Hand-over after the visit to a pipeline and power-line inspection contractor.

Battery drones come down too often for them. They want a hydrogen fuel cell hexacopter with a three-axis gimbal camera, 50 a year for their own crews.

**Flying**
- Two hours in the air with the camera alone.
- 5 kg of extra instruments beside the camera.
- Ready to fly with camera and full cylinder: 18.2 kg.
- Fuel cell rated 3 kW, 48 V supply, cells fed at 0.5 bar.
- Each rotor must be able to pull 74 N in gusts.
- If the fuel cell quits, two minutes of powered flight to get down. A loss of electrical power must shut off the gas.

**Camera**
- From straight down to 20° above the horizon, and 140° to each side.

**Size and handling**
- No more than 2.6 m over the blade tips, for their landing mats.
- For the van, it packs into a space 850 x 800 x 650 mm high; loose pieces travel in the racks. Crews pack it and change the cylinder without tools.
- Loaded touchdown at 0.5 m/s on level ground, again and again, without bending anything.
- Dry weather, 5 to 35 °C, but heavy dew at dawn.
- Their satellite receiver, a dome 106 mm across, has a 5/8-11 survey thread and must sit clear of the hub.

**Money and making**
- They will bear about 30,000 euros a piece in parts and labour, and 20,000 euros once for all tooling.
- We build it in our own light-engineering workshop. We cannot lay up or cure carbon fibre, only buy it as stock. Two fitters do all the assembly.

# The design

**1. What 25 kg asks of six rotors**

My parts add up to about 20 kg, so with 5 kg of instruments I size for 25 kg: 245 N, or 41 N a rotor. A 29-inch (736 mm) propeller needs about 1.4 N m at 2380 rpm for that, which is 350 W at the shaft and 2.1 kW for six. Losses and auxiliaries bring it to about 2.6 kW of the stack's 3 kW. With the camera alone it is about 1.9 kW.

The motors stand on a 775 mm radius, which leaves 36 mm between neighbouring tips and a span of 2.28 m. The 2.6 m limit would admit 33-inch propellers and save about a tenth of the power. But the arms would grow by 100 mm, and the smaller ones already hover within the rating.

The bought motor gives 1.8 N m without end and 2.5 N m at its peak, where the propeller pulls 74 N. Six of those are 1.8 times the loaded weight. The instruments shift the centre of mass some 50 mm forward, so the front pair hovers at about 1.55 N m.

**2. Two hours of gas**

A 12 litre cylinder at 350 bar holds 12 x 24 g = 0.29 kg of hydrogen, or 9.6 kWh. Cells at 0.65 V turn 52% of it into 5.0 kWh; at 1.9 kW that lasts 2.6 h. A 9 litre cylinder would last about two, with nothing left for purging and reserve.

The cylinder lies in a saddle on top, where hands reach it. The stack hangs below, between the legs, with room for air above and beneath. The camera goes in front: under the stack there are only about 100 mm to the ground, and the gimbal is 210 mm tall with its camera looking down, so the legs would have to grow by more than the van has height for.

**3. A stack light enough to lift**

72 cells x 0.65 V x 64 A give 3.0 kW. Graphite plates 2 mm thick would weigh 72 x 79 g = 5.7 kg. I press 0.08 mm titanium foil instead: a beaded plate and a corrugated fin, about 18 g a cell or 1.3 kg in all. A carbon coat keeps their contact faces from oxidising.

The air through the fins feeds the cathodes and also cools them, which saves pump and radiator. Four 92 mm fans must draw 0.1 m³/s, which warms by 24 K while it takes away 2.8 kW. Six M4 rods in insulating sleeves clamp the pile between pocketed aluminium end plates.

**4. Arm moments kept out of the nylon**

Without carbon lay-up, the hub is a rotomoulded PA6 shell with 3 mm walls. As a beam, its neck is about six times softer than a bought carbon tube 39.8 x 37.8. So each arm has such a spar, which leads to a milled rib between an aluminium deck and tray. At 74 N the rib takes about 49 N m; over its 57 mm height that is 860 N in the deck and as much in the tray. That leaves the shell to carry saddle, cylinder and antennas.

**5. Arms that come off**

Folding fails in the van. An arm reaches 461 mm beyond its joint, but the joint is only about 320 mm above the ground, so it cannot fold down. Folded sideways until they meet their neighbours, the motors still reach about 1 m across. So each arm pulls off: a stepped pilot, a key that holds the motor upright, a blind-mating connector, and a fluted M44 x 1 collar for the hand. The 38 x 36 carbon tube sees 74 N x 406 mm = 30 N m at its root, about 29 MPa.

The motor cup is printed nylon with 1.2 mm walls. Webs and cheeks lead the thrust from its four pillars into the neck.

**6. Legs that give**

Stiff legs that yield 2 mm would stop 0.5 m/s at over 6 g. Two bows of 15.875 x 1.6 aluminium tube spring instead. A leg reaches yield at 276 MPa x 233 mm³ = 64 N m, or 263 N on its 245 mm lever. Four legs bear 1050 N, 4.3 times the loaded weight. Split clamps under the ribs hold them.

**7. Camera and instruments at the nose**

Two sheet-metal rails hang from the ribs and carry both. At 4.3 g, 5 kg and a gimbal of about 0.75 kg press with 243 N, 108 mm ahead of the front posts: 26 N m, or about 125 MPa in the two rails. 5052-H32 yields near 190. Three 4.5 mm holes in each rail take the instruments. At the hindmost, 24 mm ahead of the posts, the moment is down to 20 N m and the stress to about 97 MPa, so the posts' own holes, of the same size, remain the worst place. The instruments' plate must join both rails, because one alone would twist, and their centre of mass must not lie ahead of the pan axis.

Three hollow-shaft servos give 0.1 N m each. Reaching 90°/s in 0.1 s takes at most 0.002 kg m² x 16 rad/s² = 0.03 N m about the pan axis. The camera is balanced about roll and tilt.

**8. Current for gusts, and a way down**

At full thrust the motors draw 6 x 23.5 = 141 A, while the bought converter gives 60 A. Two 3.3 Ah packs in series float on the bus and supply the rest. Kept about nine tenths full, they alone last 3 Ah / 60 A = 3 minutes. The inlet valve is normally closed, so lost power shuts the gas.

**9. Wires and hoses**

Motor feeds run inside the arms. Stack leads are AWG6 and short, held by clips. The gimbal's wires twist in the hollow shafts. A 6 mm hose with push-in ends joins regulator and inlet valve.

**How each family is made at 50 a year**
- Saddle, motor cups, skid tees, shroud, covers and the gimbal's box, arms and housing: nylon powder printing. Injection moulds for so many shapes would overrun the 20,000 euros.
- Hub: one simple rotomoulding tool; openings routed, seats bored in a jig.
- Sockets, spigots, collars, mast: turned. Ribs, end plates, clamps: milled.
- Deck, tray, hangers, rails, the stack's collectors and insulators: laser-cut, bent where needed.
- Plates and fins: pressed foil, the one place where press tools pay, at some 3,600 of each a year.
- Gaskets and manifold seals: steel-rule dies.
- Power board and stack controller: etched, soldered and varnished.
- Leg bows: bought tube, bent cold and painted.
- Bought: carbon tubes, motors, propellers, speed controllers, cylinder, regulator, valves, membranes, fans, converter, packs, servos, camera block.

**Assembly and service**
1. Press the inserts into the hub. Fit converter, power board and ribs to the deck, and screw it under the hub.
2. Bond in the spars with their sockets; dowel and rivet them.
3. Clamp the bows, bond tees and skids, hang the rails.
4. Lay up the stack in a press: the loose pile is 297 mm long and the rods are 280. Close it, then fit the front nuts.
5. Plug in the stack's leads while it is held 45 mm low, then hang it on its dampers.
6. Build the gimbal from the camera outward. Fit antennas, tray, arms and propellers.
7. Screw down the saddle, strap in the cylinder, connect hose and sender, test for leaks.

In the field, the collars, cam buckles, push-in hose and sender plug open by hand. The cylinder comes off with its regulator. A releasable tie holds the sender's lead and is opened by hand first; a plain one would have to be cut.

**Check against the brief**
Longer legs with a lower gimbal, and voltage taps along the cells, are called for below but not drawn yet; both must be made before release.
- Two hours: met by calculation, 2.6 h before purging and reserve; to be flown.
- 5 kg payload: met by calculation for motors, stack and rails, with the six mounting holes in. The plate between rails and instruments is still open, as it has to suit the instruments.
- 18.2 kg: missed. It weighs about 20 kg, because nylon and aluminium do work that laid-up carbon would do lighter. Loaded it is 25 kg, with nothing to spare under a 25 kg class limit, and the longer legs and voltage taps called for below will add to that, as will the instruments' plate. I know no cheap way to lose 1.8 kg and more, so I ask the buyer: will a little over 20 kg do, and may crews load it past 25?
- 3 kW, 48 V, 0.5 bar: voltage and pressure are met on paper, with a bus that runs from 42 to 50 V and a regulator set to 0.5 bar. The 3 kW isn't shown: it rests, with no margin, on an assumed 0.65 V a cell. Stack output is to be tested at 64 A; if it falls short, the stack needs more cells.
- 74 N a rotor: not proven. By calculation the propeller just reaches it at the motor's full peak of 2.5 N m, not for continuous use. A thrust stand must confirm that before release, or a stronger motor has to go in.
- Two minutes without the stack: met by calculation, about 3 minutes at 60 A.
- Gas off without power: met.
- Camera angles: met for the turning ranges, 90° down, 30° up and 160° to each side. The view is missed beyond about 125° to a side, where a level camera looks at the fuel cell, and in most directions above about 15°, where it looks through the propellers. The gimbal must hang lower on longer legs; how far has to be worked out within the 80 mm of height left in the van. Even all 80 would put the lens 370 mm below the front propellers' far tips and 960 mm from them, where it sees under them up to 21°: at 20° up only a zoomed-in picture is free of blades. To the sides that won't clear the propellers at 20° up, so I ask the buyer: may crews turn the nose towards such targets?
- 2.6 m span: met, 2.28 m.
- Van space: met as drawn, about 735 x 725 x 570 mm with the arms off. The longer legs may use up the 650 mm, so the height must be checked with them.
- No tools: met for packing, where only the arms come off, and for the cylinder, whose one cable tie opens by hand.
- Touchdown at 0.5 m/s: to be tested; I estimate 0.9 m/s before a bow takes a set, while the rotors still carry the weight. That is for the legs as drawn, and must be worked out again for longer ones.
- Dew and 5 to 35 °C: to be tested. The two control boards are varnished and the cups drain, but the motors are open.
- Survey thread: met, on a mast at one of the side sockets, which holds the dome some 40 mm above the hub's top.
- 30,000 euros: not costed. Pressed foil, bought tubes and printed nylon serve it, but parts and labour must be added up before release.
- 20,000 euros of tooling: not costed. Printing serves it, but the hub tool, the foil's press tools and the steel-rule dies all have to be priced.
- Two fitters for 50 a year: open. That leaves them about a week for each, and laying up a stack alone means over 430 pieces, so a first build must be timed.

Two weak spots remain. I estimate that an arm rings near 21 Hz, which the rotors pass on their way to 35 Hz and more, so run-up needs a test. And single cell voltages are not measured, so one weak cell shows only in the stack's total. Driven into reverse, it can burn through its membrane and set hydrogen alight, so this guard is missed: the stack controller needs voltage taps along the cells. How they grip foil 0.08 mm thick every 3.28 mm, and which circuit reads them, has to be worked out. The controller must purge when a cell sags, and cut load and gas before that one reverses.

design.py (build123d, millimetres) builds the pieces and their assembly, and ends with product, the parts list, where each made piece names the folder of its shop programs. Its other words: bodies: what moves as one, the first standing still; joins: how the copies of a body hold; joints: a tree, each at 0 in the pose drawn; order: each copy with the way it comes from, and how far; show: about six seconds of the product at work; yearly: how many are made in a year; spec: the ratings, loads, sizes and flows of such a product; drives: what moves each axis; tools: tool points with their payload; balances: it walks, flies, swims or balances; harnesses: wires and cables with their ends, holds and runs, cut to length. Part 1 of 3:

FILE: design.py
"""Hydrogen fuel cell hexacopter with a three-axis gimbal camera. The nose points to -y."""

import math

from build123d import *


# ---- Layout. An "_S" is a distance from the hub's centre along an arm.
ARMS = range(6)
ARM_Z = 305
DIHEDRAL = 3
SOCKET_S = 353
MOTOR_S = 776
BLADE_ANGLES = [88, -26, 30, 95, -29, 25]
CLEAR = {2.2: 2.5, 2.5: 2.9, 3: 3.4, 4: 4.5, 5: 5.5}
PITCH = {2.5: 0.45, 3: 0.5, 4: 0.7, 5: 0.8, 6: 1, 10: 1.5}
CLINCH = {3: (4.2, 6.3, 1.5), 5: (6.4, 8.7, 2)}  # hole, body and height

HUB_PROFILE = [(0, 395), (90, 390), (140, 377), (169, 362), (188, 342), (196, 315), (193, 299), (183, 285), (165, 276), (120, 266), (0, 258)]
HUB_TOP, HUB_FLOOR = 362, 278
HUB_WALL, HUB_OPENING_R, FLOOR_OPENING_R = 3, 129, 136
ROOT_BLEND = 36
SOCKET_R, SOCKET_TAPER = 23.5, 1.8
BOND_LENGTH, BOND_GAP, HUB_SEAT_D, TAIL_LENGTH = 50, 0.3, 44, 62
CABLE_HOLE_S, CABLE_HOLE_D = 284, 11
SOCKET_SCREW_S = 331
PANEL_Y, PANEL_Z, SWITCH_X, CHARGE_X = 191, 315, -10, 17  # a flat on the tail for master switch and charge socket
LIP_R, LIP_H = 163, 2.5
INSERT_D, INSERT_SHANK = {3: 5, 5: 7}, 2.1  # the shank is shorter than the thinnest wall

# ---- Centre frame: a carbon spar leads each arm's moment to a rib, and the six ribs stand between deck and tray
SPAR_D, SPAR_BORE, SPAR_LENGTH, SPAR_RIVET_S = 39.8, 37.8, 220, 307
RIB_S, RIB_T, RIB_H, RIB_FOOT = 120.5, 9, 57, 46
SPAR_SEAT_D, RIB_SEAT, RIB_BOSS_D = 40, 22, 46
RIB_LOWER, RIB_UPPER, RIB_THREAD = 14, 17, 7.6  # screws to each side of the middle, and their threads' depth
RIVET_D = 3

DECK_D, DECK_T = 300, 1.52
DECK_Z = HUB_FLOOR - DECK_T
DECK_SCREW_R = 143
POWER_GROMMET, SIGNAL_GROMMET = (22, 27), (9, 13)  # bore and panel hole
SIGNAL_HOLES = [(-15, -110), (86, 56)]
SENDER_SOCKET_AT, PANEL_SOCKET_D = (18, -110), 8
SWITCH, SWITCH_BUSH = (26, 16, 20), 12
CONVERTER, CONVERTER_FEET, CONVERTER_RISE, CONVERTER_INLET = (76, 116, 32), (64, 84), 3, 27
BOARD_T = 1.6
POWER_BOARD_R, POWER_BOARD_HOLES, POWER_BOARD_RISE = 75, 99, 20
CONVERTER_PAD_X, PACK_PADS, PACK_POLES = 6, (40, 20), 14
TRAY_Z, TRAY_T, TRAY_SLOT_Y = HUB_FLOOR + RIB_H, 1.52, 94
TRAY_TOP = TRAY_Z + TRAY_T
PACK, PACK_X, PACK_SOCKET_Z, PACK_PROBE_Z, PACK_PAD_T = (44, 120, 45), 83, 10, 22, 2
AUTOPILOT, AUTOPILOT_Y, FOAM_T = (44, 82, 16), 10, 3
RADIO, RADIO_Y, RADIO_HOLES = (70, 40, 16), -57, 56
PINS = {
    "autopilot": "+5V GND PWM1 PWM2 PWM3 PWM4 PWM5 PWM6 STACK_TX STACK_RX CAN_H CAN_L PACK_VOLTS +5V GND",
    "stack": "AUX_STACK GND STACK_TX STACK_RX RUN PRESSURE LOAD",
    "radio": "+12V_RADIO GND CAN_H CAN_L VIDEO RUN STOP",
    "gimbal": "+24V_GIMBAL GND CAN_H CAN_L VIDEO",
    "sender": "+5V_SENDER GND PRESSURE",
    "converter": "LOAD GND CAN_H CAN_L SHUNT_P SHUNT_N HEAT1 HEAT2",
    "panel": "KEY AUX CHARGE GND",
}

SADDLE_ARC = [(168, HUB_TOP), (132, 402), (80, 438)]
SADDLE_WALL = 2
CHEEK_X, CHEEK_Z = 138, 376
CHEEK_FLOOR, CHEEK_MOUTH, CHEEK_DEPTH = (19, 68), (38, 100), 56
TANK_R, TANK_Y, TANK_Z = 98, 15, 470
TANK_STRAIGHT, TANK_DOME, TANK_NECK = 350, 88, 24
TANK_WALL = 7
NECK_Y = TANK_Y - TANK_STRAIGHT / 2 - TANK_DOME - TANK_NECK
NECK_THREAD = 18  # M18 x 1.5 cylinder neck
CROSS_Y, OUTLET_X, SENDER_DROP = -20, 44, 76
RELIEF_PORT = (27, 10, 0)
TROUGH_R, TROUGH_WALL = 100.2, 2.5
PAD, PAD_ANGLE, PAD_SQUEEZE = (16, 220, 3), 35, 0.3
STRAP_YS, STRAP_W, STRAP_T = (-72, 102), 20, 1.5
STRAP_FOOT = TANK_Z - TROUGH_R - TROUGH_WALL

# ---- Arm
TUBE_D = 38
TUBE_WALL, TUBE_LENGTH = 1, 354
LOCK_THREAD, LOCK_PITCH = 44, 1
NOSE, PILOT_LENGTH, FLANGE_T = 14, 28, 3
PILOT_D, TIP_D, PILOT_LAND, PILOT_LEAD = 38, 36, 8.5, 3  # a stepped pilot has 2 of play until the collar takes over
SOCKET_D, RELIEF_D, SPIGOT_BORE, TUBE_SEAT_D = HUB_SEAT_D - BOND_GAP, 42.4, 33.5, 35.8
KEY_D, KEY_Z, KEY_SLOT = 3, -6.5, (3.1, 8.5)  # on top for anticlockwise arms, below for clockwise ones
PLUG_PIN_D, PLUG_PIN_Z, SPIGOT_RIVET_Z, POD_RIVET_X = 2, -19, 42, -67
COLLAR_D, COLLAR_LENGTH, COLLAR_LIP, COLLAR_BORE = 50, 19, 4, 38.6
LOCK_RING, LOCK_RING_Z, COLLAR_MOUTH = (42, 1.5), 3.75, (44.8, 3.3)  # an O-ring, squeezed 20% anywhere in its groove, brakes the collar
FLUTES, FLUTE_R, FLUTE_DEPTH, FLUTE_LENGTH = 20, 3.175, 0.9, 12.5
NOSE_S = SOCKET_S + NOSE
TUBE_S = NOSE_S + FLANGE_T
INSERT_LENGTH = 13
RECEPTACLE_Z = NOSE - PILOT_LENGTH - INSERT_LENGTH - 0.5
SPAR_STOP = RECEPTACLE_Z - 2
SPAR_S = SOCKET_S + SPAR_STOP - SPAR_LENGTH
CONTACTS = {"1": (0, -6, 4), "2": (0, 6, 4), "3": (-8, -2, 1.5), "4": (-8, 2, 1.5)}  # x, y, diameter

CUP_PROFILE = [(50.7, 31), (51.9, 12), (52.4, 0), (51.9, -10), (50.5, -20), (46, -28.5), (34, -32)]
CUP_WALL, POD_WEB, POD_CHEEK, CHEEK_TOP = 1.2, 1.2, 4, 8
POD_NECK_D, POD_NECK, POD_MOUTH_D, POD_MOUTH = 45, 74, 42, 82
SLEEVE_D, SLEEVE = 40, 152
SLEEVE_BORE, POD_THROAT = 38.1, 35
TUBE_END = TUBE_S + TUBE_LENGTH - MOTOR_S
PLATE_T, PLATE_TOP, PLATE_D, PLATE_SCREW_R = 4.76, 2, 54, 41
PLATE_Z = PLATE_TOP - PLATE_T
PILLAR_D, PILLAR_WELL, PILLAR_GRIP = 9.5, 6.5, 3
ESC, ESC_X, ESC_BAR, ESC_HOLES = (52, 34, 15), -4, 3, 44

# ---- Motor: a bought 8012 outrunner, 24 slots and 28 poles
STATOR_D, STATOR_BORE, STATOR_Z, STATOR_H, END_TURN = 80, 44, 11.5, 12, 3
BASE_D, BASE_T, BASE_TOP, BASE_PCD, BASE_THREAD, BEARING_TUBE_D, SHAFT_D = 44, 2, 27, 35, 9, 25, 10
BELL_D, BELL_WEB_Z, BELL_TOP, BELL_HUB_D, BELL_WALL = 87, 30, 32, 40, 1.5
YOKE_BORE, YOKE_Z = 84, 10
SPOKES, SPOKE_W, WINDOW_RS, WINDOW_CORNER = 6, 6, (23, 39), 3.5
BOSS_D, BOSS_H, PROP_THREAD = 12, 4, 9

# ---- Propeller, 29 x 9.5 inch: radius, chord, thickness, pitch angle, rise
BLADE = [(12, 34, 7, 0, 3), (35, 35, 7, 8, 3), (60, 50, 6.5, 19, 2), (90, 68, 6, 21, 0), (125, 72, 5.5, 17, 0),
         (175, 67, 5, 13, 1), (225, 58, 4.5, 10, 2), (280, 48, 3.5, 8, 3), (335, 37, 3, 7, 3), (368, 25, 2, 6, 3)]
PROP_Z, PROP_HUB_D, PROP_HUB_H, PROP_PCD, PROP_PLATE_T = 44, 44, 10, 32, 2.28

LEG_D, SKID_D = 15.875, 14
LEG_WALL, SKID_WALL = 1.6, 1.5
TEE_D, TEE_END_D, TEE_LENGTH = 17, 16, 32
SKID_X, SKID_Y, SKID_Z, SKID_LENGTH = 305, -75, TEE_D / 2, 630
BOW_SPACING, BOW_DROP = 178, 9.5
BOW_Z = DECK_Z - BOW_DROP
LEG_LEAN, LEG_SWEEP, LEG_R, SHOULDER_R = 12, 39, 240, 65
LEG_SEAT, LEG_FOOT = 15, 26
SHOULDER = 90 - LEG_LEAN - LEG_SWEEP
TEE_NECK = [(0, 15, 28), (5, 15.4, 21), (10, 15.8, 17), (LEG_SEAT, LEG_D, LEG_D)]  # height, width, and length along the skid
TEE_SPIGOT_D, TEE_SPIGOT = LEG_D - 2 * LEG_WALL - BOND_GAP, 25
SKID_CAP_H = 4
SKID_CAP_SHANK = 12
BOW_CLAMP_W, BOW_CLAMP_WALL, BOW_EAR, BOW_SPLIT, BOW_SLIT = 10, 2, -7.5, 1.5, 1
BOW_PINCH, BOW_EAR_EDGE = -11.5, 5.5  # the pinch screw stands close beside the tube, and is set to 1.5 N m

# ---- Fuel cell. On a plate, x runs across and y up from the stack's axis.
STACK_Y, STACK_Z = 21, 185
END_PLATE, END_PLATE_CORNER = (254, 86, 9.5), 5
CELLS, CELL, FOIL_T, MEMBRANE_T = 72, (248, 84), 0.08, 0.6
FIN_H, FIN_PITCH, FIN_CREST, FIN_WAVES = 2, 4.6, 1.6, 47
BEAD_H, BEAD_PITCH, BEAD_FOOT, BEAD_CREST, BEAD_ROWS = 0.6, 4, 2.8, 1.2, 19
MIDDLE_BEADS, OUTER_BEADS = [(-111, -86), (-83, 83), (86, 111)], [(-111, -101), (-83, -9), (9, 83), (101, 111)]  # from x to x
GASKET_T, GASKET_W, SEAL_T, SEAL_W = 0.8, 3.1, 2.3, 15.5  # squeezed by 25% and 13%, down to the beads and the fin
CELL_PITCH = FIN_H + MEMBRANE_T + BEAD_H + FOIL_T
COLLECTOR_T, INSULATOR_T, INSULATOR_SQUEEZE = 0.46, 1.5, 0.25
STACK_PLAY = 4  # slots in hangers and shroud take a stack that comes out this much longer or shorter
PACK_HALF = (CELLS * CELL_PITCH + FIN_H) / 2  # a closing fin and its two seals lie between the last plate and the front collector
STACK_HALF = PACK_HALF + COLLECTOR_T + INSULATOR_T - INSULATOR_SQUEEZE + END_PLATE[2]
RODS = [(x, y) for x in (-92, 0, 92) for y in (-31, 31)]
ROD_LENGTH, ROD_SLEEVE_D, ROD_HOLE_D, FIN_NOTCH = 280, 6, 6.2, 8
MANIFOLD_X, MANIFOLD, CELL_CORNER = 116, (72, 6), 3
VALVE_PORT, VALVE_SCREWS, VALVE, PORT_D = (74, 12), [(-8, 8), (8, -8)], (24, 24, 20), 4
VALVE_FITTING = (24, 3, 11)
TEST_PORT = (-MANIFOLD_X, 0)
TIE_MOUNT, TIE_MOUNT_AT, TIE_BRIDGE = (20, 24, 2.5), (-50, 10), (8.5, 5.5)
MOUNTS = [(x, y) for x in (-50, 50) for y in (-10, 20)]
POCKETS = [(0, 0, 86, 46), (-82, 0, 50, 46), (107, 0, 30, 46), (73, -13, 30, 20), *[(x, y, 74, 12) for x in (-46, 46) for y in (-33, 33)]]
POCKET_DEPTH, POCKET_R = 7, 4.5
TAB_AT, TAB = (-138, 9), (20, 24)
GUARD_WALL, GUARD_EAR, GUARD_DEPTH, CLIP_X, CLIP_REACH, LEAD_D = 2, 4.5, 11, -86.5, 10, 7.2
HANGER_T, HANGER_R, HANGER_SCREW_Y, HANGER_BEAM, HANGER_TAB, HANGER_FLANGE = 2.28, 2.5, 34, 15, 116, 27
STACK_DAMPER, STACK_DAMPERS = (20, 25, 5, 6), (220, 96)  # diameter, height, thread and stud
HANGER_TOP = DECK_Z - STACK_DAMPER[1] - STACK_Z
SHROUD_W, SHROUD_DEPTH, SHROUD_SCREW_X = 228, 25, 106
PLENUM, SHROUD_WALL = 16, 1.6
FAN, FAN_T, FAN_HOLES, FANS = 92, 25, 82.5, [(x, y) for y in (-50, 50) for x in (-56, 56)]  # 92 mm fan pattern
PROBES, PROBE_Z, PROBE_LENGTH = (-50, 50), -8, 40  # in the exhaust of the front and of the rear cells
CONTROLLER, CONTROLLER_Y, CONTROLLER_RISE = (112, 58), 5, 12
CASE_WALL, CASE_POSTS, CASE_LID = 1.3, 5, 18
CASE_H = CASE_POSTS + BOARD_T
FAN_RAILS = ["+24V_A", "+24V_B", "+24V_B", "+24V_A"]
# Each JST PH socket's pins, the edge that it faces, and its place along that edge
CONTROLLER_SOCKETS = {"J1": (7, 180, 0), "J2": (16, 270, -4), "J3": (2, 270, -34), "J4": (3, 270, 40), "J5": (4, 270, 25)}

# ---- Antennas
CLAMP_S, CLAMP_W, CLAMP_R = 250, 26, 30.5
CLAMP_LUG, CLAMP_SLIT, CLAMP_SCREWS = (42, -9, 17), (10, 3.2), (36.5, 8)
MAST_SEAT, MAST_D, MAST_LENGTH = 42, 20, 46
MAST_FOOT, MAST_STUD, MAST_PITCH = (10, 14.5), (15.875, 20), 2.309  # M10 below, 5/8-11 UNC survey mount above
MAST_ARM, WHIP_ARM = 3, 5
DOME_D, DOME_H = 106, 30
VIDEO_WHIP, COMMAND_WHIP = (13, 195), (10, 160)

# ---- Gimbal, about the point where its three axes cross
GIMBAL_Y, PAN = -219, -17
SERVO_D, SERVO_STATOR, SERVO_H = 36, 8, 19
SERVO_BORE, SERVO_PCD, SERVO_HEADER = 9, 26, (11, 15)
LINK_T, LINK_W, LINK_GRIP = 10, 22, 4
YAW_ARM, ROLL_ARM = (86, 91), (43, 67)
GIMBAL_BOX, GIMBAL_BOX_FLOOR, GIMBAL_BOX_SCREWS = (76, 60, 40), 4, (66, 50)
GIMBAL_PLATE = (114, 62, 1.9)
GIMBAL_DAMPER, GIMBAL_DAMPERS = (13, 15, 3, 4.5), (100, 44)
BRACKET_T, BRACKET_R, BRACKET_W, BRACKET_RAIL, BRACKET_FLANGE, BRACKET_BAR, BRACKET_DROP = 1.9, 2, 122, 19, 15, 12, 20
PAYLOAD_HOLES = [(x, y) for x in (-50, 50) for y in (-219, -177, -135)]  # M4, for the plate that carries the instruments
BRACKET_TOP = DECK_Z - BRACKET_DROP
GIMBAL_BOX_Z = BRACKET_TOP + GIMBAL_DAMPER[1] - GIMBAL_BOX[2]
GIMBAL_Z = GIMBAL_BOX_Z - SERVO_H - YAW_ARM[1]
CAMERA_W, CAMERA_H, CAMERA_FRONT, CAMERA_BACK = 60, 78, 58, 49
CAMERA_X = 8  # off the roll axis, as counterpoise to the tilt servo
CAMERA_WALL, CAMERA_SEAM = 2, 24
COVER_SCREWS = [(y, z) for y in (-49, 26) for z in (-33, 33)]
LENS_D = 34
ZOOM_BLOCK, ZOOM_X, ZOOM_BACK, ZOOM_SCREWS = (42, 72, 58), 3.8, 44.5, (-16, 19)  # so placed that the camera balances on the tilt axis


def sin(degrees):
    return math.sin(math.radians(degrees))


def cos(degrees):
    return math.cos(math.radians(degrees))


def polar(radius, angle, *rest):
    return (radius * cos(angle), radius * sin(angle), *rest)


def ring_of(radius, count, start=0):
    return [polar(radius, start + 360 * k / count) for k in range(count)]


def corners(width, depth, y=0):
    return [(i * width / 2, y + j * depth / 2) for j in (-1, 1) for i in (-1, 1)]


KNEE_X = SKID_X - (LEG_SEAT + LEG_FOOT) * sin(LEG_LEAN) - LEG_R * (cos(LEG_LEAN) - sin(SHOULDER))
KNEE_Z = SKID_Z + (LEG_SEAT + LEG_FOOT) * cos(LEG_LEAN) + LEG_R * (cos(SHOULDER) - sin(LEG_LEAN))
THIGH = (BOW_Z - SHOULDER_R * (1 - cos(SHOULDER)) - KNEE_Z) / sin(SHOULDER)
CROWN = 2 * (KNEE_X - THIGH * cos(SHOULDER) - SHOULDER_R * sin(SHOULDER))
BOW_START = (SKID_X - LEG_SEAT * sin(LEG_LEAN), SKID_Z + LEG_SEAT * cos(LEG_LEAN))
BOW_BENDS = [(LEG_FOOT, LEG_SWEEP, LEG_R), (THIGH, SHOULDER, SHOULDER_R), (CROWN, SHOULDER, SHOULDER_R), (THIGH, LEG_SWEEP, LEG_R)]


def on_ribs(sides, arms=ARMS):
    """Places along the ribs, so far to the side of each one's middle."""
    return [(RIB_S * cos(60 * k) - side * sin(60 * k), RIB_S * sin(60 * k) + side * cos(60 * k)) for k in arms for side in sides]


# The bows bear under the four slanting ribs. The outer screw of each clamp goes into a rib, and so do the payload's posts.
BOW_CLAMP_X, BOW_ANCHOR = RIB_S * cos(60), RIB_S * sin(60) - BOW_SPACING / 2
BOW_EAR_ENDS = (BOW_PINCH - BOW_EAR_EDGE, BOW_ANCHOR + BOW_EAR_EDGE)
BOW_SCREWS = corners(2 * BOW_CLAMP_X, BOW_SPACING + 2 * BOW_ANCHOR)
BRACKET_POSTS = on_ribs([RIB_LOWER], (1, 4)) + on_ribs([-RIB_LOWER], (2, 5))
RIB_SCREWS = [place for place in on_ribs([-RIB_FOOT, -RIB_LOWER, RIB_LOWER, RIB_FOOT]) + on_ribs([0], (0, 3)) if place not in BRACKET_POSTS]
TRAY_SCREWS = on_ribs([-RIB_UPPER, RIB_UPPER])
DECK_SCREWS = ring_of(DECK_SCREW_R, 12, 15)
SERVO_SCREWS = ring_of(SERVO_PCD / 2, 3, 30)


# ---- Features that many pieces share

CUT = Mode.SUBTRACT


def outline(points, plane=Plane.XY):
    """A closed polygon; a third number rounds that corner."""
    with BuildSketch(plane) as sketch:
        with BuildLine():
            Polyline(*[p[:2] for p in points], close=True)
        make_face()
        for x, y, radius in (p for p in points if len(p) == 3):
            fillet(sketch.vertices().sort_by_distance((x, y))[0], radius)
    return sketch.sketch


def turned(profile, mode=Mode.ADD):
    """A body of revolution about Z, from (diameter, z) corners."""
    revolve(outline([(d / 2, *rest) for d, *rest in profile], Plane.XZ), Axis.Z, mode=mode)


def rod(d, start, end, mode=Mode.ADD):
    way = Vector(end) - Vector(start)
    with Locations(Plane(start, z_dir=way)):
        Cylinder(d / 2, way.length, align=(Align.CENTER, Align.CENTER, Align.MIN), mode=mode)


def posts(d, z0, z1, places=((0, 0),), mode=Mode.ADD):
    with Locations(*[(x, y, (z0 + z1) / 2) for x, y in places]):
        Cylinder(d / 2, abs(z1 - z0), mode=mode)


def holes(d, z0, z1, places=((0, 0),)):
    posts(d, z0, z1, places, CUT)


def slots(d, travel, z0, z1, places, mode=CUT):
    """Holes drawn out along Y."""
    with BuildSketch(Plane.XY.offset(z0)) as sketch:
        with Locations(*places):
            SlotCenterToCenter(travel, d, rotation=90)
    extrude(sketch.sketch, z1 - z0, mode=mode)


def block(xs, ys, zs, mode=Mode.ADD):
    """A box; a single number is a width about the middle."""
    spans = [s if isinstance(s, tuple) else (-s / 2, s / 2) for s in (xs, ys, zs)]
    with Locations(tuple(sum(s) / 2 for s in spans)):
        Box(*[abs(b - a) for a, b in spans], mode=mode)


def slab(width, depth, radius, z0, z1, at=(0, 0), mode=Mode.ADD):
    with BuildSketch(Plane.XY.offset(z0)) as sketch:
        with Locations(at):
            RectangleRounded(width, depth, radius)
    extrude(sketch.sketch, z1 - z0, mode=mode)


def hexagon(across, z0, z1, mode=Mode.ADD):
    with BuildSketch(Plane.XY.offset(z0)) as sketch:
        RegularPolygon(across / 2, 6, major_radius=False)
    extrude(sketch.sketch, z1 - z0, mode=mode)


def tapped(d, at, way, depth):
    """A blind thread, with its core hole two pitches deeper."""
    at, way = Vector(at), Vector(way)
    rod(d, at, at + way * depth, CUT)
    rod(d - PITCH[d], at, at + way * (depth + 2 * PITCH[d]), CUT)


def tube(outside, bore, length):
    with BuildPart() as part:
        posts(outside, 0, length)
        holes(bore, 0, length)
    return part.part


def arm_frame(angle):
    """X runs outward along the arm that points at this angle."""
    return Pos(0, 0, ARM_Z) * Rot(0, 0, angle) * Rot(0, -DIHEDRAL, 0)


def along_arm(angle, s):
    """Z runs outward along the arm, and X points down."""
    return arm_frame(angle) * Pos(s, 0, 0) * Rot(0, 90, 0)


def socket_radius(s):
    return SOCKET_R + (SOCKET_S - s) * math.tan(math.radians(SOCKET_TAPER))


# ---- Hub


def hub_body(wall, end):
    """The round body with six blended sockets, set in from the skin by wall. The step on top centres the saddle."""
    skin = Edge.make_spline([Vector(p) for p in HUB_PROFILE], [Vector(1, 0), Vector(-1, 0)])
    inset = [skin @ (k / 30) + (skin % (k / 30)).rotate(Axis.Z, -90) * wall for k in range(31)]
    top, step = HUB_TOP - wall, 2 * LIP_R - 0.4 * wall
    with BuildPart() as body:
        with BuildSketch(Plane.YZ):
            with BuildLine():
                Spline(*inset, tangents=[(1, 0), (-1, 0)])
                Line(inset[-1], inset[0])
            make_face()
        revolve(axis=Axis.Z)
        with Locations(*[along_arm(60 * k, (HUB_OPENING_R + end) / 2) for k in ARMS]):
            Cone(socket_radius(HUB_OPENING_R) - wall, socket_radius(end) - wall, end - HUB_OPENING_R, rotation=(0, 0, 45))
        fillet([e for e in body.edges().filter_by(GeomType.BSPLINE) if e.is_closed], ROOT_BLEND + wall)
        turned([(0, top + LIP_H), (step - 12, top + LIP_H), (step, top), (400, top), (400, top + 50), (0, top + 50)], CUT)
        holes(400, 0, HUB_FLOOR + wall)
        block(96, (PANEL_Y - wall, PANEL_Y + 10), (HUB_FLOOR, HUB_TOP), CUT)
    return body.part


PANEL = Pos(0, PANEL_Y, PANEL_Z) * Rot(90, 0, 0)
PANEL_HOLES = {SWITCH_X: SWITCH_BUSH + 0.2, CHARGE_X: PANEL_SOCKET_D + 0.2}
# Place, diameter and side: the drain and way out for the antennas' leads, the spar's rivet, and the socket's screw.
NECK_HOLES = [(CABLE_HOLE_S, CABLE_HOLE_D, -1), (SPAR_RIVET_S, RIVET_D, -1), (SOCKET_SCREW_S, 3.2, 1)]


def make_hub():
    with BuildPart() as part:
        add(hub_body(0, SOCKET_S))
        add(hub_body(HUB_WALL, SOCKET_S - BOND_LENGTH / 2), mode=CUT)
        holes(2 * HUB_OPENING_R, ARM_Z, HUB_TOP + LIP_H)
        holes(2 * FLOOR_OPENING_R, HUB_FLOOR, ARM_Z)
        with Locations(*[arm_frame(60 * k) for k in ARMS]):
            rod(HUB_SEAT_D, (SOCKET_S - TAIL_LENGTH, 0, 0), (SOCKET_S + 2, 0, 0), CUT)
            for s, d, side in NECK_HOLES:
                rod(d, (s, 0, 0), (s, 0, side * 35), CUT)
        with Locations(PANEL):
            for x, d in PANEL_HOLES.items():
                holes(d, 0, HUB_WALL, [(x, 0)])
        holes(INSERT_D[3], HUB_FLOOR, ARM_Z, DECK_SCREWS)
        holes(INSERT_D[5], ARM_Z, HUB_TOP + LIP_H, ring_of(CHEEK_X, 2))
    return part.part


def make_deck():
    with BuildPart() as part:
        posts(DECK_D, 0, DECK_T)
        holes(CLEAR[3], 0, DECK_T, DECK_SCREWS + corners(*CONVERTER_FEET))
        holes(CLEAR[4], 0, DECK_T, RIB_SCREWS + BRACKET_POSTS + BOW_SCREWS)
        holes(CLINCH[3][0], 0, DECK_T, corners(POWER_BOARD_HOLES, POWER_BOARD_HOLES))
        holes(CLINCH[5][0], 0, DECK_T, corners(*STACK_DAMPERS, STACK_Y))
        holes(POWER_GROMMET[1], 0, DECK_T)
        holes(SIGNAL_GROMMET[1], 0, DECK_T, SIGNAL_HOLES)
        holes(PANEL_SOCKET_D + 0.2, 0, DECK_T, [SENDER_SOCKET_AT])
    return part.part


RIB = Plane((RIB_S + RIB_T / 2, 0, HUB_FLOOR), x_dir=(0, -1, 0), z_dir=(-1, 0, 0)).location
ARM_IN_RIB = RIB.inverse() * arm_frame(0)
RIB_BOSS = (0, round(ARM_Z - HUB_FLOOR + (RIB_S - RIB_SEAT / 2) * sin(DIHEDRAL), 1))


def rib_outline():
    foot, neck = RIB_FOOT + RIB_T / 2, RIB_BOSS_D / 2 + 0.5
    half = [(foot, 0), (foot, 10, 3), (neck, 38, 10), (neck, RIB_H, 2)]
    return outline(half + [(-x, *rest) for x, *rest in half[::-1]])


def rib_window(side):
    inner, outer = RIB_LOWER + 4, RIB_FOOT - 4
    return outline([(side * x, y, 3.5) for x, y in ((inner, 2.5), (outer, 2.5), (outer, 13.5), (26, 30.5), (inner, 14))][::side])


def make_spar_rib():
    """Stands on y = 0, with its boss toward the hub's centre."""
    with BuildPart() as part:
        extrude(rib_outline(), RIB_T, dir=(0, 0, 1))
        for side in (-1, 1):
            extrude(rib_window(side), RIB_T, dir=(0, 0, 1), mode=CUT)
        posts(RIB_BOSS_D, RIB_T, RIB_SEAT, [RIB_BOSS])
        with Locations(ARM_IN_RIB):
            rod(SPAR_SEAT_D, (0, 0, 0), (SOCKET_S, 0, 0), CUT)
            rod(KEY_D, (RIB_S, 0, 0), (RIB_S, 0, RIB_H), CUT)
        for x in (-RIB_FOOT, -RIB_LOWER, 0, RIB_LOWER, RIB_FOOT):
            tapped(4, (x, 0, RIB_T / 2), (0, 1, 0), RIB_THREAD)
        for x in (-RIB_UPPER, RIB_UPPER):
            tapped(4, (x, RIB_H, RIB_T / 2), (0, -1, 0), RIB_THREAD)
    return part.part


def make_spar():
    """Along Z, at its distance from the hub's centre; X points down."""
    with BuildPart() as part:
        add(Pos(0, 0, SPAR_S) * tube(SPAR_D, SPAR_BORE, SPAR_LENGTH))
        for s, d, side in [*NECK_HOLES[:2], (RIB_S, KEY_D, 1)]:
            rod(d, (0, 0, s), (-side * SPAR_D, 0, s), CUT)
    return part.part


PACK_PAD_PLACES = corners(2 * PACK_PADS[0], PACK_POLES, PACK_PADS[1])
CONVERTER_PAD_D, PACK_PAD_D = 5.8, 4.6


def make_power_board():
    with BuildPart() as part:
        with BuildSketch():
            RegularPolygon(POWER_BOARD_R, 12, major_radius=False, rotation=15)
        extrude(amount=BOARD_T)
        holes(3.2, 0, BOARD_T, corners(POWER_BOARD_HOLES, POWER_BOARD_HOLES))
        holes(CONVERTER_PAD_D, 0, BOARD_T, ring_of(CONVERTER_PAD_X, 2))
        holes(PACK_PAD_D, 0, BOARD_T, PACK_PAD_PLACES)
    return part.part


def make_tray():
    """The frame's top plate. Its slots pass the packs' straps and the leads from the power board."""
    with BuildPart() as part:
        with BuildSketch():
            edge = [Vector(RIB_S + RIB_T / 2 + 1, side * (RIB_UPPER + 5)).rotate(Axis.Z, 60 * k) for k in ARMS for side in (-1, 1)]
            add(outline([(corner.X, corner.Y, 10) for corner in edge]))
            with Locations(*[(x + side * (PACK[0] / 2 + 1.5), 0) for x in (-PACK_X, PACK_X) for side in (-1, 1)]):
                SlotOverall(STRAP_W + 4, 3, rotation=90, mode=CUT)
            with Locations(*[(side * PACK_PADS[0], PACK_PADS[1]) for side in (-1, 1)]):
                SlotOverall(58, 18, rotation=90, mode=CUT)
            with Locations(*ring_of(TRAY_SLOT_Y, 2, 90)):
                SlotOverall(36, 14, mode=CUT)
        extrude(amount=TRAY_T, dir=(0, 0, 1))
        holes(CLEAR[4], 0, TRAY_T, TRAY_SCREWS)
        holes(CLEAR[3], 0, TRAY_T, corners(RADIO_HOLES, 0, RADIO_Y)[:2])
    return part.part


def make_foam_pad():
    with BuildPart() as part:
        slab(AUTOPILOT[0] - 4, AUTOPILOT[1] - 4, 3, 0, FOAM_T)
    return part.part


def make_pack_pad():
    with BuildPart() as part:
        slab(PACK[0], PACK[1] - 16, 3, 0, PACK_PAD_T)
    return part.part


def saddle_body(wall):
    """The dome with its trough and a scooped cheek on each side, set in by wall."""
    rim, middle, top = [(r - 1.35 * wall, z) for r, z in SADDLE_ARC]
    with BuildPart() as scoop:
        for (a, b), z in ((CHEEK_FLOOR, CHEEK_Z - wall), (CHEEK_MOUTH, CHEEK_Z + CHEEK_DEPTH)):
            with BuildSketch(Plane((CHEEK_X, 0, z))):
                Ellipse(a + wall, b + wall)
        loft()
    with BuildPart() as body:
        with BuildSketch(Plane.XZ):
            with BuildLine():
                ThreePointArc(rim, middle, top)
                Polyline(top, (0, top[1]), (0, HUB_TOP), rim)
            make_face()
        revolve(axis=Axis.Z)
        with Locations(Plane((0, 0, TANK_Z), x_dir=(0, 0, 1), z_dir=(0, 1, 0))):
            Cylinder(TROUGH_R + (TROUGH_WALL if wall else 0), 400, mode=CUT)
        with PolarLocations(0, 2):
            add(scoop.part, mode=CUT)
    return body.part


def strap_section(grow, plane):
    """What a strap encloses: the cylinder, and the saddle's beam under it."""
    r = TANK_R + grow
    with BuildSketch(plane) as sketch:
        with BuildLine():
            FilletPolyline((-r, TANK_Z), (-r, STRAP_FOOT - grow), (r, STRAP_FOOT - grow), (r, TANK_Z), radius=8 + grow)
            ThreePointArc((r, TANK_Z), (0, TANK_Z + r), (-r, TANK_Z))
        make_face()
    return sketch.sketch


def pad_place(side):
    return Pos(0, 0, TANK_Z) * Rot(0, side * PAD_ANGLE, 0) * Pos(0, 0, PAD_SQUEEZE - TANK_R - PAD[2])


def make_saddle():
    rim = SADDLE_ARC[0][0]
    with BuildPart() as beam:
        extrude(strap_section(-0.1, Plane.XZ), STRAP_W / 2 + 1, both=True)
        for side in (-1, 1):
            extrude(strap_section(-2.2, Plane.XZ.offset(side * 1.2)), side * STRAP_W, mode=CUT)
    with BuildPart() as room:
        add(saddle_body(SADDLE_WALL))
        with Locations(*[(0, y) for y in STRAP_YS]):
            add(beam.part, mode=CUT)
        holes(16, HUB_TOP + LIP_H, CHEEK_Z, ring_of(CHEEK_X, 2))
    with BuildPart() as part:
        add(saddle_body(0))
        slab(36, 14, 4, HUB_TOP, HUB_TOP + 3, at=(0, -rim))
        add(room.part, mode=CUT)
        holes(CLEAR[5], HUB_TOP, CHEEK_Z, ring_of(CHEEK_X, 2))
        with Locations(*[(side * (TANK_R + 1.2), y) for side in (-1, 1) for y in STRAP_YS]):
            block(3, STRAP_W + 3, (STRAP_FOOT, TANK_Z), CUT)
        with Locations(pad_place(-1), pad_place(1)):
            block(PAD[0] + 1, PAD[1] + 1, (0, PAD[2]), CUT)
    return part.part


def make_saddle_pad():
    with BuildPart() as part:
        slab(PAD[0], PAD[1], 3, 0, PAD[2])
    return part.part


# ---- Arm

SOCKET_NOSE = [(LOCK_THREAD - 1.4, NOSE), (LOCK_THREAD, NOSE - 0.7), (LOCK_THREAD, 1.5), (2 * SOCKET_R, 1.5), (2 * SOCKET_R, 0)]
SOCKET_TAIL = [(SOCKET_D - 1, -TAIL_LENGTH), (SOCKET_D, 0.5 - TAIL_LENGTH), (SOCKET_D, 0)]
SOCKET_STEP = NOSE - PILOT_LENGTH + PILOT_LAND
SOCKET_BORE = [(PILOT_D + 1, NOSE), (PILOT_D, NOSE - 0.5), (PILOT_D, SOCKET_STEP + PILOT_LEAD), (TIP_D, SOCKET_STEP), (TIP_D, RECEPTACLE_Z),
               (34, RECEPTACLE_Z), (34, SPAR_STOP)]
SOCKET_BACK = [(SPAR_SEAT_D, -TAIL_LENGTH), (SPAR_SEAT_D, SPAR_STOP)]
SOCKET_RELIEF = (RELIEF_D, 3, 5)
SOCKET_GROOVES = [(39, -18.5, -12.5), (39, -11.5, -5.5)]  # they lighten it and key the adhesive


def groove(d, z0, z1, outside=60):
    turned([(d, z0), (outside, z0), (outside, z1), (d, z1)], CUT)


def cross_hole(d, z):
    """Through both walls, so that the piece can be fitted with its key up or down."""
    rod(d, (-COLLAR_D, 0, z), (COLLAR_D, 0, z), CUT)


def make_arm_socket():
    with BuildPart() as part:
        turned(SOCKET_NOSE + SOCKET_TAIL[::-1] + SOCKET_BACK + SOCKET_BORE[::-1])
        for relief in (SOCKET_RELIEF, *SOCKET_GROOVES):
            groove(*relief)
        block((-LOCK_THREAD, 0), KEY_SLOT[0], (NOSE - KEY_SLOT[1], NOSE), CUT)
        cross_hole(RIVET_D, SPAR_RIVET_S - SOCKET_S)
        cross_hole(3, SOCKET_SCREW_S - SOCKET_S)
    return part.part


SPIGOT_PILOT = [(TIP_D - 1.25, -PILOT_LENGTH), (TIP_D - 0.05, PILOT_LEAD - PILOT_LENGTH), (TIP_D - 0.05, -PILOT_LAND - PILOT_LEAD),
                (PILOT_D - 0.05, -PILOT_LAND), (PILOT_D - 0.05, 0), (RELIEF_D, 0), (RELIEF_D, FLANGE_T)]
PLUG_STOP = INSERT_LENGTH - PILOT_LENGTH
PLUG_SEAT = [(SPIGOT_BORE, -PILOT_LENGTH), (SPIGOT_BORE, PLUG_STOP), (SPIGOT_BORE - 1.4, PLUG_STOP), (SPIGOT_BORE - 1.4, PLUG_STOP + 3)]
SPIGOT_BACK = [(SPIGOT_BORE, FLANGE_T + BOND_LENGTH), (SPIGOT_BORE, PLUG_SEAT[-1][1])]
SPIGOT_SEAT = [(TUBE_SEAT_D - 1, FLANGE_T + BOND_LENGTH), (TUBE_SEAT_D, FLANGE_T + BOND_LENGTH - 0.5), (TUBE_SEAT_D, FLANGE_T)]


def make_arm_spigot():
    with BuildPart() as part:
        turned(SPIGOT_PILOT + SPIGOT_SEAT[::-1] + SPIGOT_BACK + PLUG_SEAT[::-1])
        rod(KEY_D, (0, 0, KEY_Z), (-PILOT_D, 0, KEY_Z), CUT)
        cross_hole(PLUG_PIN_D, PLUG_PIN_Z)
        cross_hole(RIVET_D, SPIGOT_RIVET_Z)
    return part.part


COLLAR_SEAT = COLLAR_LENGTH - COLLAR_LIP
COLLAR_RIM = [(COLLAR_D - 1, 0), (COLLAR_D, 0.5), (COLLAR_D, COLLAR_LENGTH - 1.5)]
COLLAR_BACK = [(COLLAR_D - 3, COLLAR_LENGTH), COLLAR_RIM[-1]]
COLLAR_LEAD = [(COLLAR_MOUTH[0] + 0.8, 0), (COLLAR_MOUTH[0], 0.7), COLLAR_MOUTH, (LOCK_THREAD, COLLAR_MOUTH[1])]
COLLAR_RELIEF = (LOCK_THREAD + 0.4, COLLAR_SEAT - 3, COLLAR_SEAT)
FLUTE_CENTRE = COLLAR_D / 2 + FLUTE_R - FLUTE_DEPTH


def make_lock_collar():
    with BuildPart() as part:
        turned(COLLAR_RIM + [COLLAR_BACK[0], (COLLAR_BORE, COLLAR_LENGTH), (COLLAR_BORE, COLLAR_SEAT), (LOCK_THREAD, COLLAR_SEAT)] + COLLAR_LEAD[::-1])
        holes(*COLLAR_RELIEF)
        holes(2 * FLUTE_R, 0, FLUTE_LENGTH, ring_of(FLUTE_CENTRE, FLUTES))
    return part.part


def make_arm_tube():
    """Its two rivet holes lie in one line, and set the motor upright to the key."""
    with BuildPart() as part:
        add(tube(TUBE_D, TUBE_D - 2 * TUBE_WALL, TUBE_LENGTH))
        for z in (SPIGOT_RIVET_Z - FLANGE_T, MOTOR_S + POD_RIVET_X - TUBE_S):
            rod(RIVET_D, (0, 0, z), (TUBE_D, 0, z), CUT)
    return part.part


def cup_body(wall):
    """The barrelled cup, set in from its skin by wall."""
    (rim, top), *side, (flat, floor) = CUP_PROFILE
    tangents = [(0.06, -1), (-1, 0)]
    skin = Edge.make_spline([Vector(p) for p in CUP_PROFILE], [Vector(t) for t in tangents])
    inset = [Vector(p) + skin.tangent_at(Vector(p)).rotate(Axis.Z, -90) * wall for p in side]
    with BuildPart() as body:
        with BuildSketch(Plane.XZ):
            with BuildLine():
                Spline((rim - wall, top), *inset, (flat, floor + wall), tangents=tangents)
                Polyline((flat, floor + wall), (0, floor + wall), (0, top), (rim - wall, top))
            make_face()
        revolve(axis=Axis.Z)
    return body.part


def pod_room():
    """The cup's hollow. Two webs join the motor plate's four pillars, and two cheeks lead their load into the neck"""
    floor, (pillar, _) = CUP_PROFILE[-1][1], polar(PLATE_SCREW_R, 45)
    with BuildPart() as room:
        add(cup_body(CUP_WALL))
        holes(PILLAR_D, floor, PLATE_Z, ring_of(PLATE_SCREW_R, 4, 45))
        with PolarLocations(PLATE_SCREW_R, 4, 45):
            block((0, 15), POD_WEB, (floor, PLATE_Z), CUT)
        for side in (-1, 1):
            with Locations((0, side * pillar)):
                block(2 * pillar, POD_WEB, (floor, PLATE_Z), CUT)
            with Locations(Pos(-pillar, side * pillar) * Rot(0, 0, side * 25)):
                block((-26, 0), POD_CHEEK, (floor, PLATE_Z), CUT)
                block((-26, -7), POD_CHEEK, (PLATE_Z, CHEEK_TOP), CUT)
    return room.part


def make_motor_pod():
    floor, pillars = CUP_PROFILE[-1][1], ring_of(PLATE_SCREW_R, 4, 45)
    neck = [(-30, 0), (-30, POD_NECK_D / 2), (-POD_NECK, POD_NECK_D / 2, 20), (-POD_MOUTH, POD_MOUTH_D / 2), (-POD_MOUTH, 0)]
    with BuildPart() as part:
        add(cup_body(0))
        revolve(outline(neck), Axis.X)
        fillet([e for e in part.edges().filter_by(GeomType.BSPLINE) if e.center().X < 0], 5)
        add(pod_room(), mode=CUT)
        rod(SLEEVE_D + BOND_GAP, (-POD_MOUTH, 0, 0), (TUBE_END, 0, 0), CUT)
        rod(POD_THROAT, (TUBE_END, 0, 0), (-40, 0, 0), CUT)
        holes(PILLAR_WELL, floor, PLATE_Z - PILLAR_GRIP, pillars)
        holes(CLEAR[3], floor, PLATE_Z, pillars)
        holes(10, floor, floor + CUP_WALL, ring_of(18, 6))  # air inlets that also drain the floor
        holes(CLEAR[RIVET_D], -POD_NECK_D, 0, [(POD_RIVET_X, 0)])
    return part.part


def make_pod_sleeve():
    """Doubles the arm's thin wall where the pod and its rivet bear on it."""
    with BuildPart() as part:
        add(Plane.YZ.offset(-SLEEVE) * tube(SLEEVE_D, SLEEVE_BORE, SLEEVE + TUBE_END))
        holes(RIVET_D, -SLEEVE_D, 0, [(POD_RIVET_X, 0)])
    return part.part


def make_motor_plate():
    with BuildPart() as part:
        with BuildSketch() as plan:
            Circle(PLATE_D / 2)
            for angle in (-45, 45):
                SlotCenterToCenter(2 * PLATE_SCREW_R, 10, rotation=angle)
            fillet([v for v in plan.vertices() if Vector(v).length < PLATE_D / 2 + 1 and abs(v.Y) > 1], 3)
            Circle(10, mode=CUT)
        extrude(amount=PLATE_T)
        holes(CLEAR[4], 0, PLATE_T, ring_of(BASE_PCD / 2, 4, 45))
        holes(3, 0, PLATE_T, ring_of(PLATE_SCREW_R, 4, 45) + ring_of(ESC_HOLES / 2, 2, 90))
    return part.part


# ---- Motor: a bought unit, drawn as its fixed and its turning half at their height above the arm's axis


def bell_window():
    with BuildSketch() as sketch:
        Circle(WINDOW_RS[1])
        Circle(WINDOW_RS[0], mode=CUT)
        with Locations((SPOKE_W / 2 / sin(180 / SPOKES), 0)):
            Polygon((0, 0), polar(BELL_D, -180 / SPOKES), polar(BELL_D, 180 / SPOKES), align=None, mode=Mode.INTERSECT)
        fillet([v for v in sketch.vertices() if abs(v.Y) > 1], WINDOW_CORNER)
    return sketch.sketch


def make_stator():
    """The wound core on its spoked base, whose tube holds the bearings."""
    top, screws = STATOR_Z + STATOR_H, ring_of(BASE_PCD / 2, 4, 45)
    with BuildPart() as coil:
        with BuildSketch(Plane((26, 0, STATOR_Z + STATOR_H / 2), x_dir=(0, 1, 0), z_dir=(1, 0, 0))):
            RectangleRounded(6.2, STATOR_H + 2 * END_TURN, 2.5)
        extrude(amount=11.5)
        block((24, 39), 3.4, (STATOR_Z, top))
    with BuildPart() as part:
        with BuildSketch(Plane.XY.offset(STATOR_Z)):
            Circle(STATOR_D / 2)
            Circle(STATOR_D / 2 - 1.5, mode=CUT)
            with PolarLocations(STATOR_D / 2, 24, 7.5):
                Rectangle(5, 2, mode=CUT)
            Circle(STATOR_BORE / 2 + 3)
            Circle(STATOR_BORE / 2, mode=CUT)
        extrude(amount=STATOR_H)
        with PolarLocations(0, 24):
            add(coil.part)
        posts(BASE_D, PLATE_TOP, PLATE_TOP + BASE_T)
        posts(BEARING_TUBE_D, PLATE_TOP, BASE_TOP)
        posts(7, PLATE_TOP, PLATE_TOP + BASE_THREAD, screws)
        with PolarLocations(0, 2, 0, 180):
            block(STATOR_BORE + 2, 3, (STATOR_Z, top))
        holes(SHAFT_D + 0.1, PLATE_TOP, BASE_TOP)
        holes(4, PLATE_TOP, PLATE_TOP + BASE_THREAD, screws)
    return part.part


def make_magnet_rotor():
    """The spoked bell with its magnets, its hollow shaft and the propeller's seat."""
    room, seat, screws = BELL_HUB_D - 2 * BELL_WALL, PROP_Z - BELL_WALL, ring_of(PROP_PCD / 2, 4, 45)
    outside = [(BELL_D, YOKE_Z), (BELL_D, BELL_TOP - 1), (BELL_D - 2, BELL_TOP), (BELL_HUB_D + 2, BELL_TOP), (BELL_HUB_D, BELL_TOP + 1),
               (BELL_HUB_D, PROP_Z - 0.5), (BELL_HUB_D - 1, PROP_Z), (BOSS_D, PROP_Z), (BOSS_D, PROP_Z + BOSS_H - 0.5), (BOSS_D - 1, PROP_Z + BOSS_H)]
    shaft = [(SHAFT_D - 2, PROP_Z + BOSS_H), (SHAFT_D - 2, PLATE_TOP), (SHAFT_D, PLATE_TOP), (SHAFT_D, BASE_TOP), (BOSS_D + 2, BASE_TOP), (BOSS_D + 2, seat)]
    with BuildPart() as part:
        turned(outside + shaft + [(room, seat), (room, BELL_WEB_Z), (YOKE_BORE, BELL_WEB_Z), (YOKE_BORE, YOKE_Z)])
        for k in range(SPOKES):
            extrude(Rot(0, 0, 360 * k / SPOKES) * bell_window(), PROP_Z, mode=CUT)
        with PolarLocations(0, 28):
            block((STATOR_D / 2 + 0.4, YOKE_BORE / 2 + 0.3), 7, (STATOR_Z - 0.5, STATOR_Z + STATOR_H + 0.5))
        posts(6, PROP_Z - PROP_THREAD, seat, screws)
        holes(3, PROP_Z - PROP_THREAD, PROP_Z, screws)
    return part.part


def aerofoil(radius, chord, thick, pitch, rise, hand):
    def at(share, height):
        p = Vector(chord * (0.5 - share), height).rotate(Axis.Z, pitch)
        return Vector(radius, hand * p.X, rise + p.Y)

    back = [at(0, 0), at(0.04, 1.2 * thick), at(0.5, 0.9 * thick), at(1, 0.3)]
    face = [at(1, -0.3), at(0.5, 0), at(0.05, -0.5 * thick), at(0, 0)]
    return Wire([Edge.make_bezier(*back), Edge.make_line(back[-1], face[0]), Edge.make_bezier(*face)])


def make_propeller(hand):
    """hand: 1 turns anticlockwise seen from above, -1 clockwise."""
    with BuildPart() as part:
        with PolarLocations(0, 2):
            add(Solid.make_loft([aerofoil(*row, hand) for row in BLADE]))
        with Locations(Rot(0, 0, 90)):
            posts(PROP_HUB_D, 0, PROP_HUB_H)
        holes(BOSS_D + 0.1, 0, PROP_HUB_H)
        holes(3.2, 0, PROP_HUB_H, ring_of(PROP_PCD / 2, 4, 45))
    return part.part


def make_propeller_plate():
    with BuildPart() as part:
        posts(PROP_HUB_D - 1, 0, PROP_PLATE_T)
        holes(CLEAR[3], 0, PROP_PLATE_T, ring_of(PROP_PCD / 2, 4, 45))
    return part.part

# ---- Landing gear


def make_leg_bow():
    """Two legs in one bent tube, drawn flat. They spring back from four times the loaded weight, and join under the hub"""
    with BuildPart() as part:
        with BuildLine() as path:
            here, heading = Vector(BOW_START), Vector(polar(1, 90 + LEG_LEAN))
            for feed, angle, radius in BOW_BENDS:
                Line(here, here + heading * feed)
                bend = JernArc(here + heading * feed, heading, radius, angle)
                here, heading = bend @ 1, bend % 1
            Line(here, here + heading * LEG_FOOT)
        with BuildSketch(Plane(BOW_START, z_dir=polar(1, 90 + LEG_LEAN))):
            Circle(LEG_D / 2)
            Circle(LEG_D / 2 - LEG_WALL, mode=CUT)
        sweep(path=path.wire())
    return part.part


def bow_seat_section():
    inner, outer = BOW_EAR_ENDS
    with BuildSketch() as sketch:
        add(outline([(inner, BOW_SPLIT), (outer, BOW_SPLIT), (outer, BOW_DROP), (inner, BOW_DROP)]))
        Circle(LEG_D / 2, mode=CUT)
    return sketch.sketch


def bow_clamp_section():
    """The outer ear bears on the seat, and its screw holds both to a rib. The pinch screw draws the inner ear across the slit."""
    (inner, outer), slit = BOW_EAR_ENDS, BOW_SPLIT - BOW_SLIT
    with BuildSketch() as sketch:
        Circle(LEG_D / 2 + BOW_CLAMP_WALL)
        Rectangle(2 * outer, LEG_D, align=(Align.CENTER, Align.MIN), mode=CUT)
        add(outline([(inner, BOW_EAR, 1), (outer, BOW_EAR, 1), (outer, BOW_SPLIT), (0, BOW_SPLIT), (0, slit), (inner, slit)]))
        fillet([v for v in sketch.vertices() if abs(v.Y - BOW_EAR) < 0.01 and abs(v.X) < LEG_D], 3)
        with Locations((0, LEG_D / 2)):
            SlotCenterToCenter(LEG_D, LEG_D, rotation=90, mode=CUT)
    return sketch.sketch


def make_bow_seat():
    """The upper half of a split clamp, with the bow along Z. It beds the tube against the deck"""
    with BuildPart() as part:
        extrude(bow_seat_section(), BOW_CLAMP_W / 2, both=True)
        for d, x in ((CLEAR[4], BOW_ANCHOR), (4, BOW_PINCH)):
            rod(d, (x, BOW_SPLIT, 0), (x, BOW_DROP, 0), CUT)
    return part.part


def make_bow_clamp():
    """The lower half"""
    with BuildPart() as part:
        extrude(bow_clamp_section(), BOW_CLAMP_W / 2, both=True)
        for x in (BOW_ANCHOR, BOW_PINCH):
            rod(CLEAR[4], (x, BOW_EAR, 0), (x, BOW_SPLIT, 0), CUT)
    return part.part


def make_skid_tee():
    """A thin sleeve round the skid flows into a neck of the leg's own diameter. The leg stands on the neck, bonded over its spigot."""
    end, top = TEE_LENGTH / 2, LEG_SEAT + TEE_SPIGOT
    with BuildPart() as neck:
        for z, width, length in TEE_NECK:
            with BuildSketch(Plane((0, 0, z), x_dir=(0, 1, 0), z_dir=(0, 0, 1))):
                Ellipse(length / 2, width / 2)
        loft()
        turned([(0, LEG_SEAT), (TEE_SPIGOT_D, LEG_SEAT), (TEE_SPIGOT_D, top - 1.5), (TEE_SPIGOT_D - 1.6, top), (0, top)])
    with BuildPart() as part:
        with BuildSketch(Plane.YZ):
            with BuildLine():
                barrel = ThreePointArc((-end, -TEE_END_D / 2), (0, -TEE_D / 2), (end, -TEE_END_D / 2))
                Polyline(barrel @ 1, (end, 0), (-end, 0), barrel @ 0)
            make_face()
        revolve(axis=Axis.Y)
        add(neck.part, rotation=(0, -LEG_LEAN, 0))
        rod(SKID_D + BOND_GAP, (0, -end, 0), (0, end, 0), CUT)
    return part.part


def make_skid():
    return tube(SKID_D, SKID_D - 2 * SKID_WALL, SKID_LENGTH)


# ---- Fuel cell

SIDE_THREAD, FACE_THREAD = 8, 6.2


def make_end_plate():
    width, height, thick = END_PLATE
    with BuildPart() as part:
        slab(width, height, END_PLATE_CORNER, 0, thick)
        for x, y, w, h in POCKETS:
            slab(w, h, POCKET_R, thick - POCKET_DEPTH, thick, at=(x, y), mode=CUT)
        holes(CLEAR[4], 0, thick, RODS)
        holes(PORT_D, 0, thick, [VALVE_PORT])
        holes(5, 0, thick, [TEST_PORT])
        for x, y in [*MOUNTS, TIE_MOUNT_AT] + [(VALVE_PORT[0] + u, VALVE_PORT[1] + v) for u, v in VALVE_SCREWS]:
            tapped(3, (x, y, thick), (0, 0, -1), FACE_THREAD)
        for side in (-1, 1):
            tapped(4, (side * width / 2, HANGER_SCREW_Y, thick / 2), (-side, 0, 0), SIDE_THREAD)
            tapped(3, (side * SHROUD_SCREW_X, -height / 2, thick / 2), (0, 1, 0), SIDE_THREAD)
        tapped(3, (CLIP_X, height / 2, thick / 2), (0, -1, 0), SIDE_THREAD)
    return part.part


MANIFOLDS = ring_of(MANIFOLD_X, 2)
MANIFOLD_FOOT = (MANIFOLD_X, (MANIFOLD[1] - MANIFOLD[0]) / 2)  # the purge takes the anodes' water from the lowest point
GAS_PORTS = [MANIFOLD_FOOT, TEST_PORT]


def cell_outline(manifolds=True):
    """Shared by the layers: holes for the sleeved tie rods, and the two gas manifolds, or at the stack's ends a port into each."""
    with BuildSketch() as sketch:
        RectangleRounded(*CELL, CELL_CORNER)
        with Locations(*RODS):
            Circle(ROD_HOLE_D / 2, mode=CUT)
        if manifolds:
            with Locations(*MANIFOLDS):
                SlotOverall(*MANIFOLD, rotation=90, mode=CUT)
        else:
            with Locations(*GAS_PORTS):
                Circle(MANIFOLD[1] / 2, mode=CUT)
    return sketch.sketch


def make_insulator():
    """It also seals: its slot leads the gas from the valve's port to the manifold's foot. Its tongue keeps the collector's tab off the end plate."""
    with BuildPart() as part:
        extrude(cell_outline(manifolds=False), INSULATOR_T)
        slab(9, TAB[1] + 2, 3, 0, INSULATOR_T, at=(-CELL[0] / 2, TAB_AT[1]))
        with BuildSketch():
            SlotCenterPoint((Vector(VALVE_PORT) + Vector(MANIFOLD_FOOT)) / 2, MANIFOLD_FOOT, MANIFOLD[1])
        extrude(amount=INSULATOR_T, mode=CUT)
    return part.part


def make_collector():
    with BuildPart() as part:
        extrude(cell_outline(manifolds=False), COLLECTOR_T)
        slab(TAB[0] + 8, TAB[1], 3, 0, COLLECTOR_T, at=(TAB_AT[0] + 4, TAB_AT[1]))
        holes(5.3, 0, COLLECTOR_T, [TAB_AT])
    return part.part


def make_terminal_guard(shut=False):
    """Slides over a collector's tab, whose edges it holds, and hoods nut and lug; shut hoods the screw's head too. z = 0 is the tab's inner face"""
    wall, root = GUARD_WALL, -END_PLATE[0] / 2 - HANGER_T
    tip, low, high = TAB_AT[0] - TAB[0] / 2, TAB_AT[1] - TAB[1] / 2, TAB_AT[1] + TAB[1] / 2
    screw = STACK_HALF - END_PLATE[2] / 2 - PACK_HALF
    ear, top = root - GUARD_EAR, screw + 8
    with BuildPart() as part:
        block((tip - wall, root), (low - GUARD_EAR, high + wall), (-GUARD_DEPTH - wall, 4.5 + wall if shut else wall))
        fillet(part.edges().filter_by(Axis.Z).group_by(Axis.X)[0], 2)
        block((ear, root), (low - GUARD_EAR, HANGER_SCREW_Y + 6), (1, top))
        extrude(outline([(tip, 1), (ear, 1), (ear, top)], Plane.XZ.offset(GUARD_EAR - low)), GUARD_EAR, dir=(0, 1, 0))
        block((tip + 1, root), (low + 1, high + wall), (-GUARD_DEPTH, 4.5), CUT)
        block((tip - 0.3, root), (low - 0.3, high + 0.3), (-0.3, COLLECTOR_T + 0.3), CUT)
        rod(CLEAR[4], (root, HANGER_SCREW_Y, screw), (ear, HANGER_SCREW_Y, screw), CUT)
    return part.part


def make_terminal_cover():
    return make_terminal_guard(shut=True)


def beads(skin, mode=Mode.ADD):
    """Rows of beads on z = 0, grown by skin. Hydrogen runs between them, and their gaps lead it round the tie rods."""
    clear = RODS[-1][1] - ROD_HOLE_D / 2 - GASKET_W - BEAD_FOOT / 2
    rows = [BEAD_PITCH * (k - BEAD_ROWS // 2) for k in range(BEAD_ROWS)]
    slope = (BEAD_FOOT - BEAD_CREST) / 2
    grow = 2 * skin * math.tan(math.atan2(BEAD_H, slope) / 2)
    for spans, ys in ((MIDDLE_BEADS, [y for y in rows if abs(y) < clear]), (OUTER_BEADS, [y for y in rows if abs(y) >= clear])):
        for start, end in spans:
            length, width = end - start + grow, BEAD_FOOT + grow
            with Locations(*[((start + end) / 2, y, skin + BEAD_H / 2) for y in ys]):
                Wedge(length, BEAD_H, width, slope, slope, length - slope, width - slope, rotation=(90, 0, 0), mode=mode)


def make_bipolar_plate():
    """Pressed foil. Its beads bear on one cell's anode, and its back on the next cell's fin."""
    with BuildPart() as part:
        extrude(cell_outline(), FOIL_T)
        beads(FOIL_T)
        beads(0, CUT)
    return part.part


def fin_wave(side):
    """The fin's upper face for side 1, or its lower one for -1, as (x, z) corners."""
    shift = side * FOIL_T / 2 * math.tan(math.atan2(FIN_H - FOIL_T, FIN_PITCH / 2 - FIN_CREST) / 2)
    crest, foot, end = FIN_CREST / 2 + shift, (FIN_PITCH - FIN_CREST) / 2 + shift, FIN_WAVES * FIN_PITCH / 2
    low = FOIL_T * (side > 0)
    high = low + FIN_H - FOIL_T
    wave = [(-foot, low), (-crest, high), (crest, high), (foot, low)]
    return [(-end, low), *[((k + 0.5) * FIN_PITCH - end + x, z) for k in range(FIN_WAVES) for x, z in wave], (end, low)]
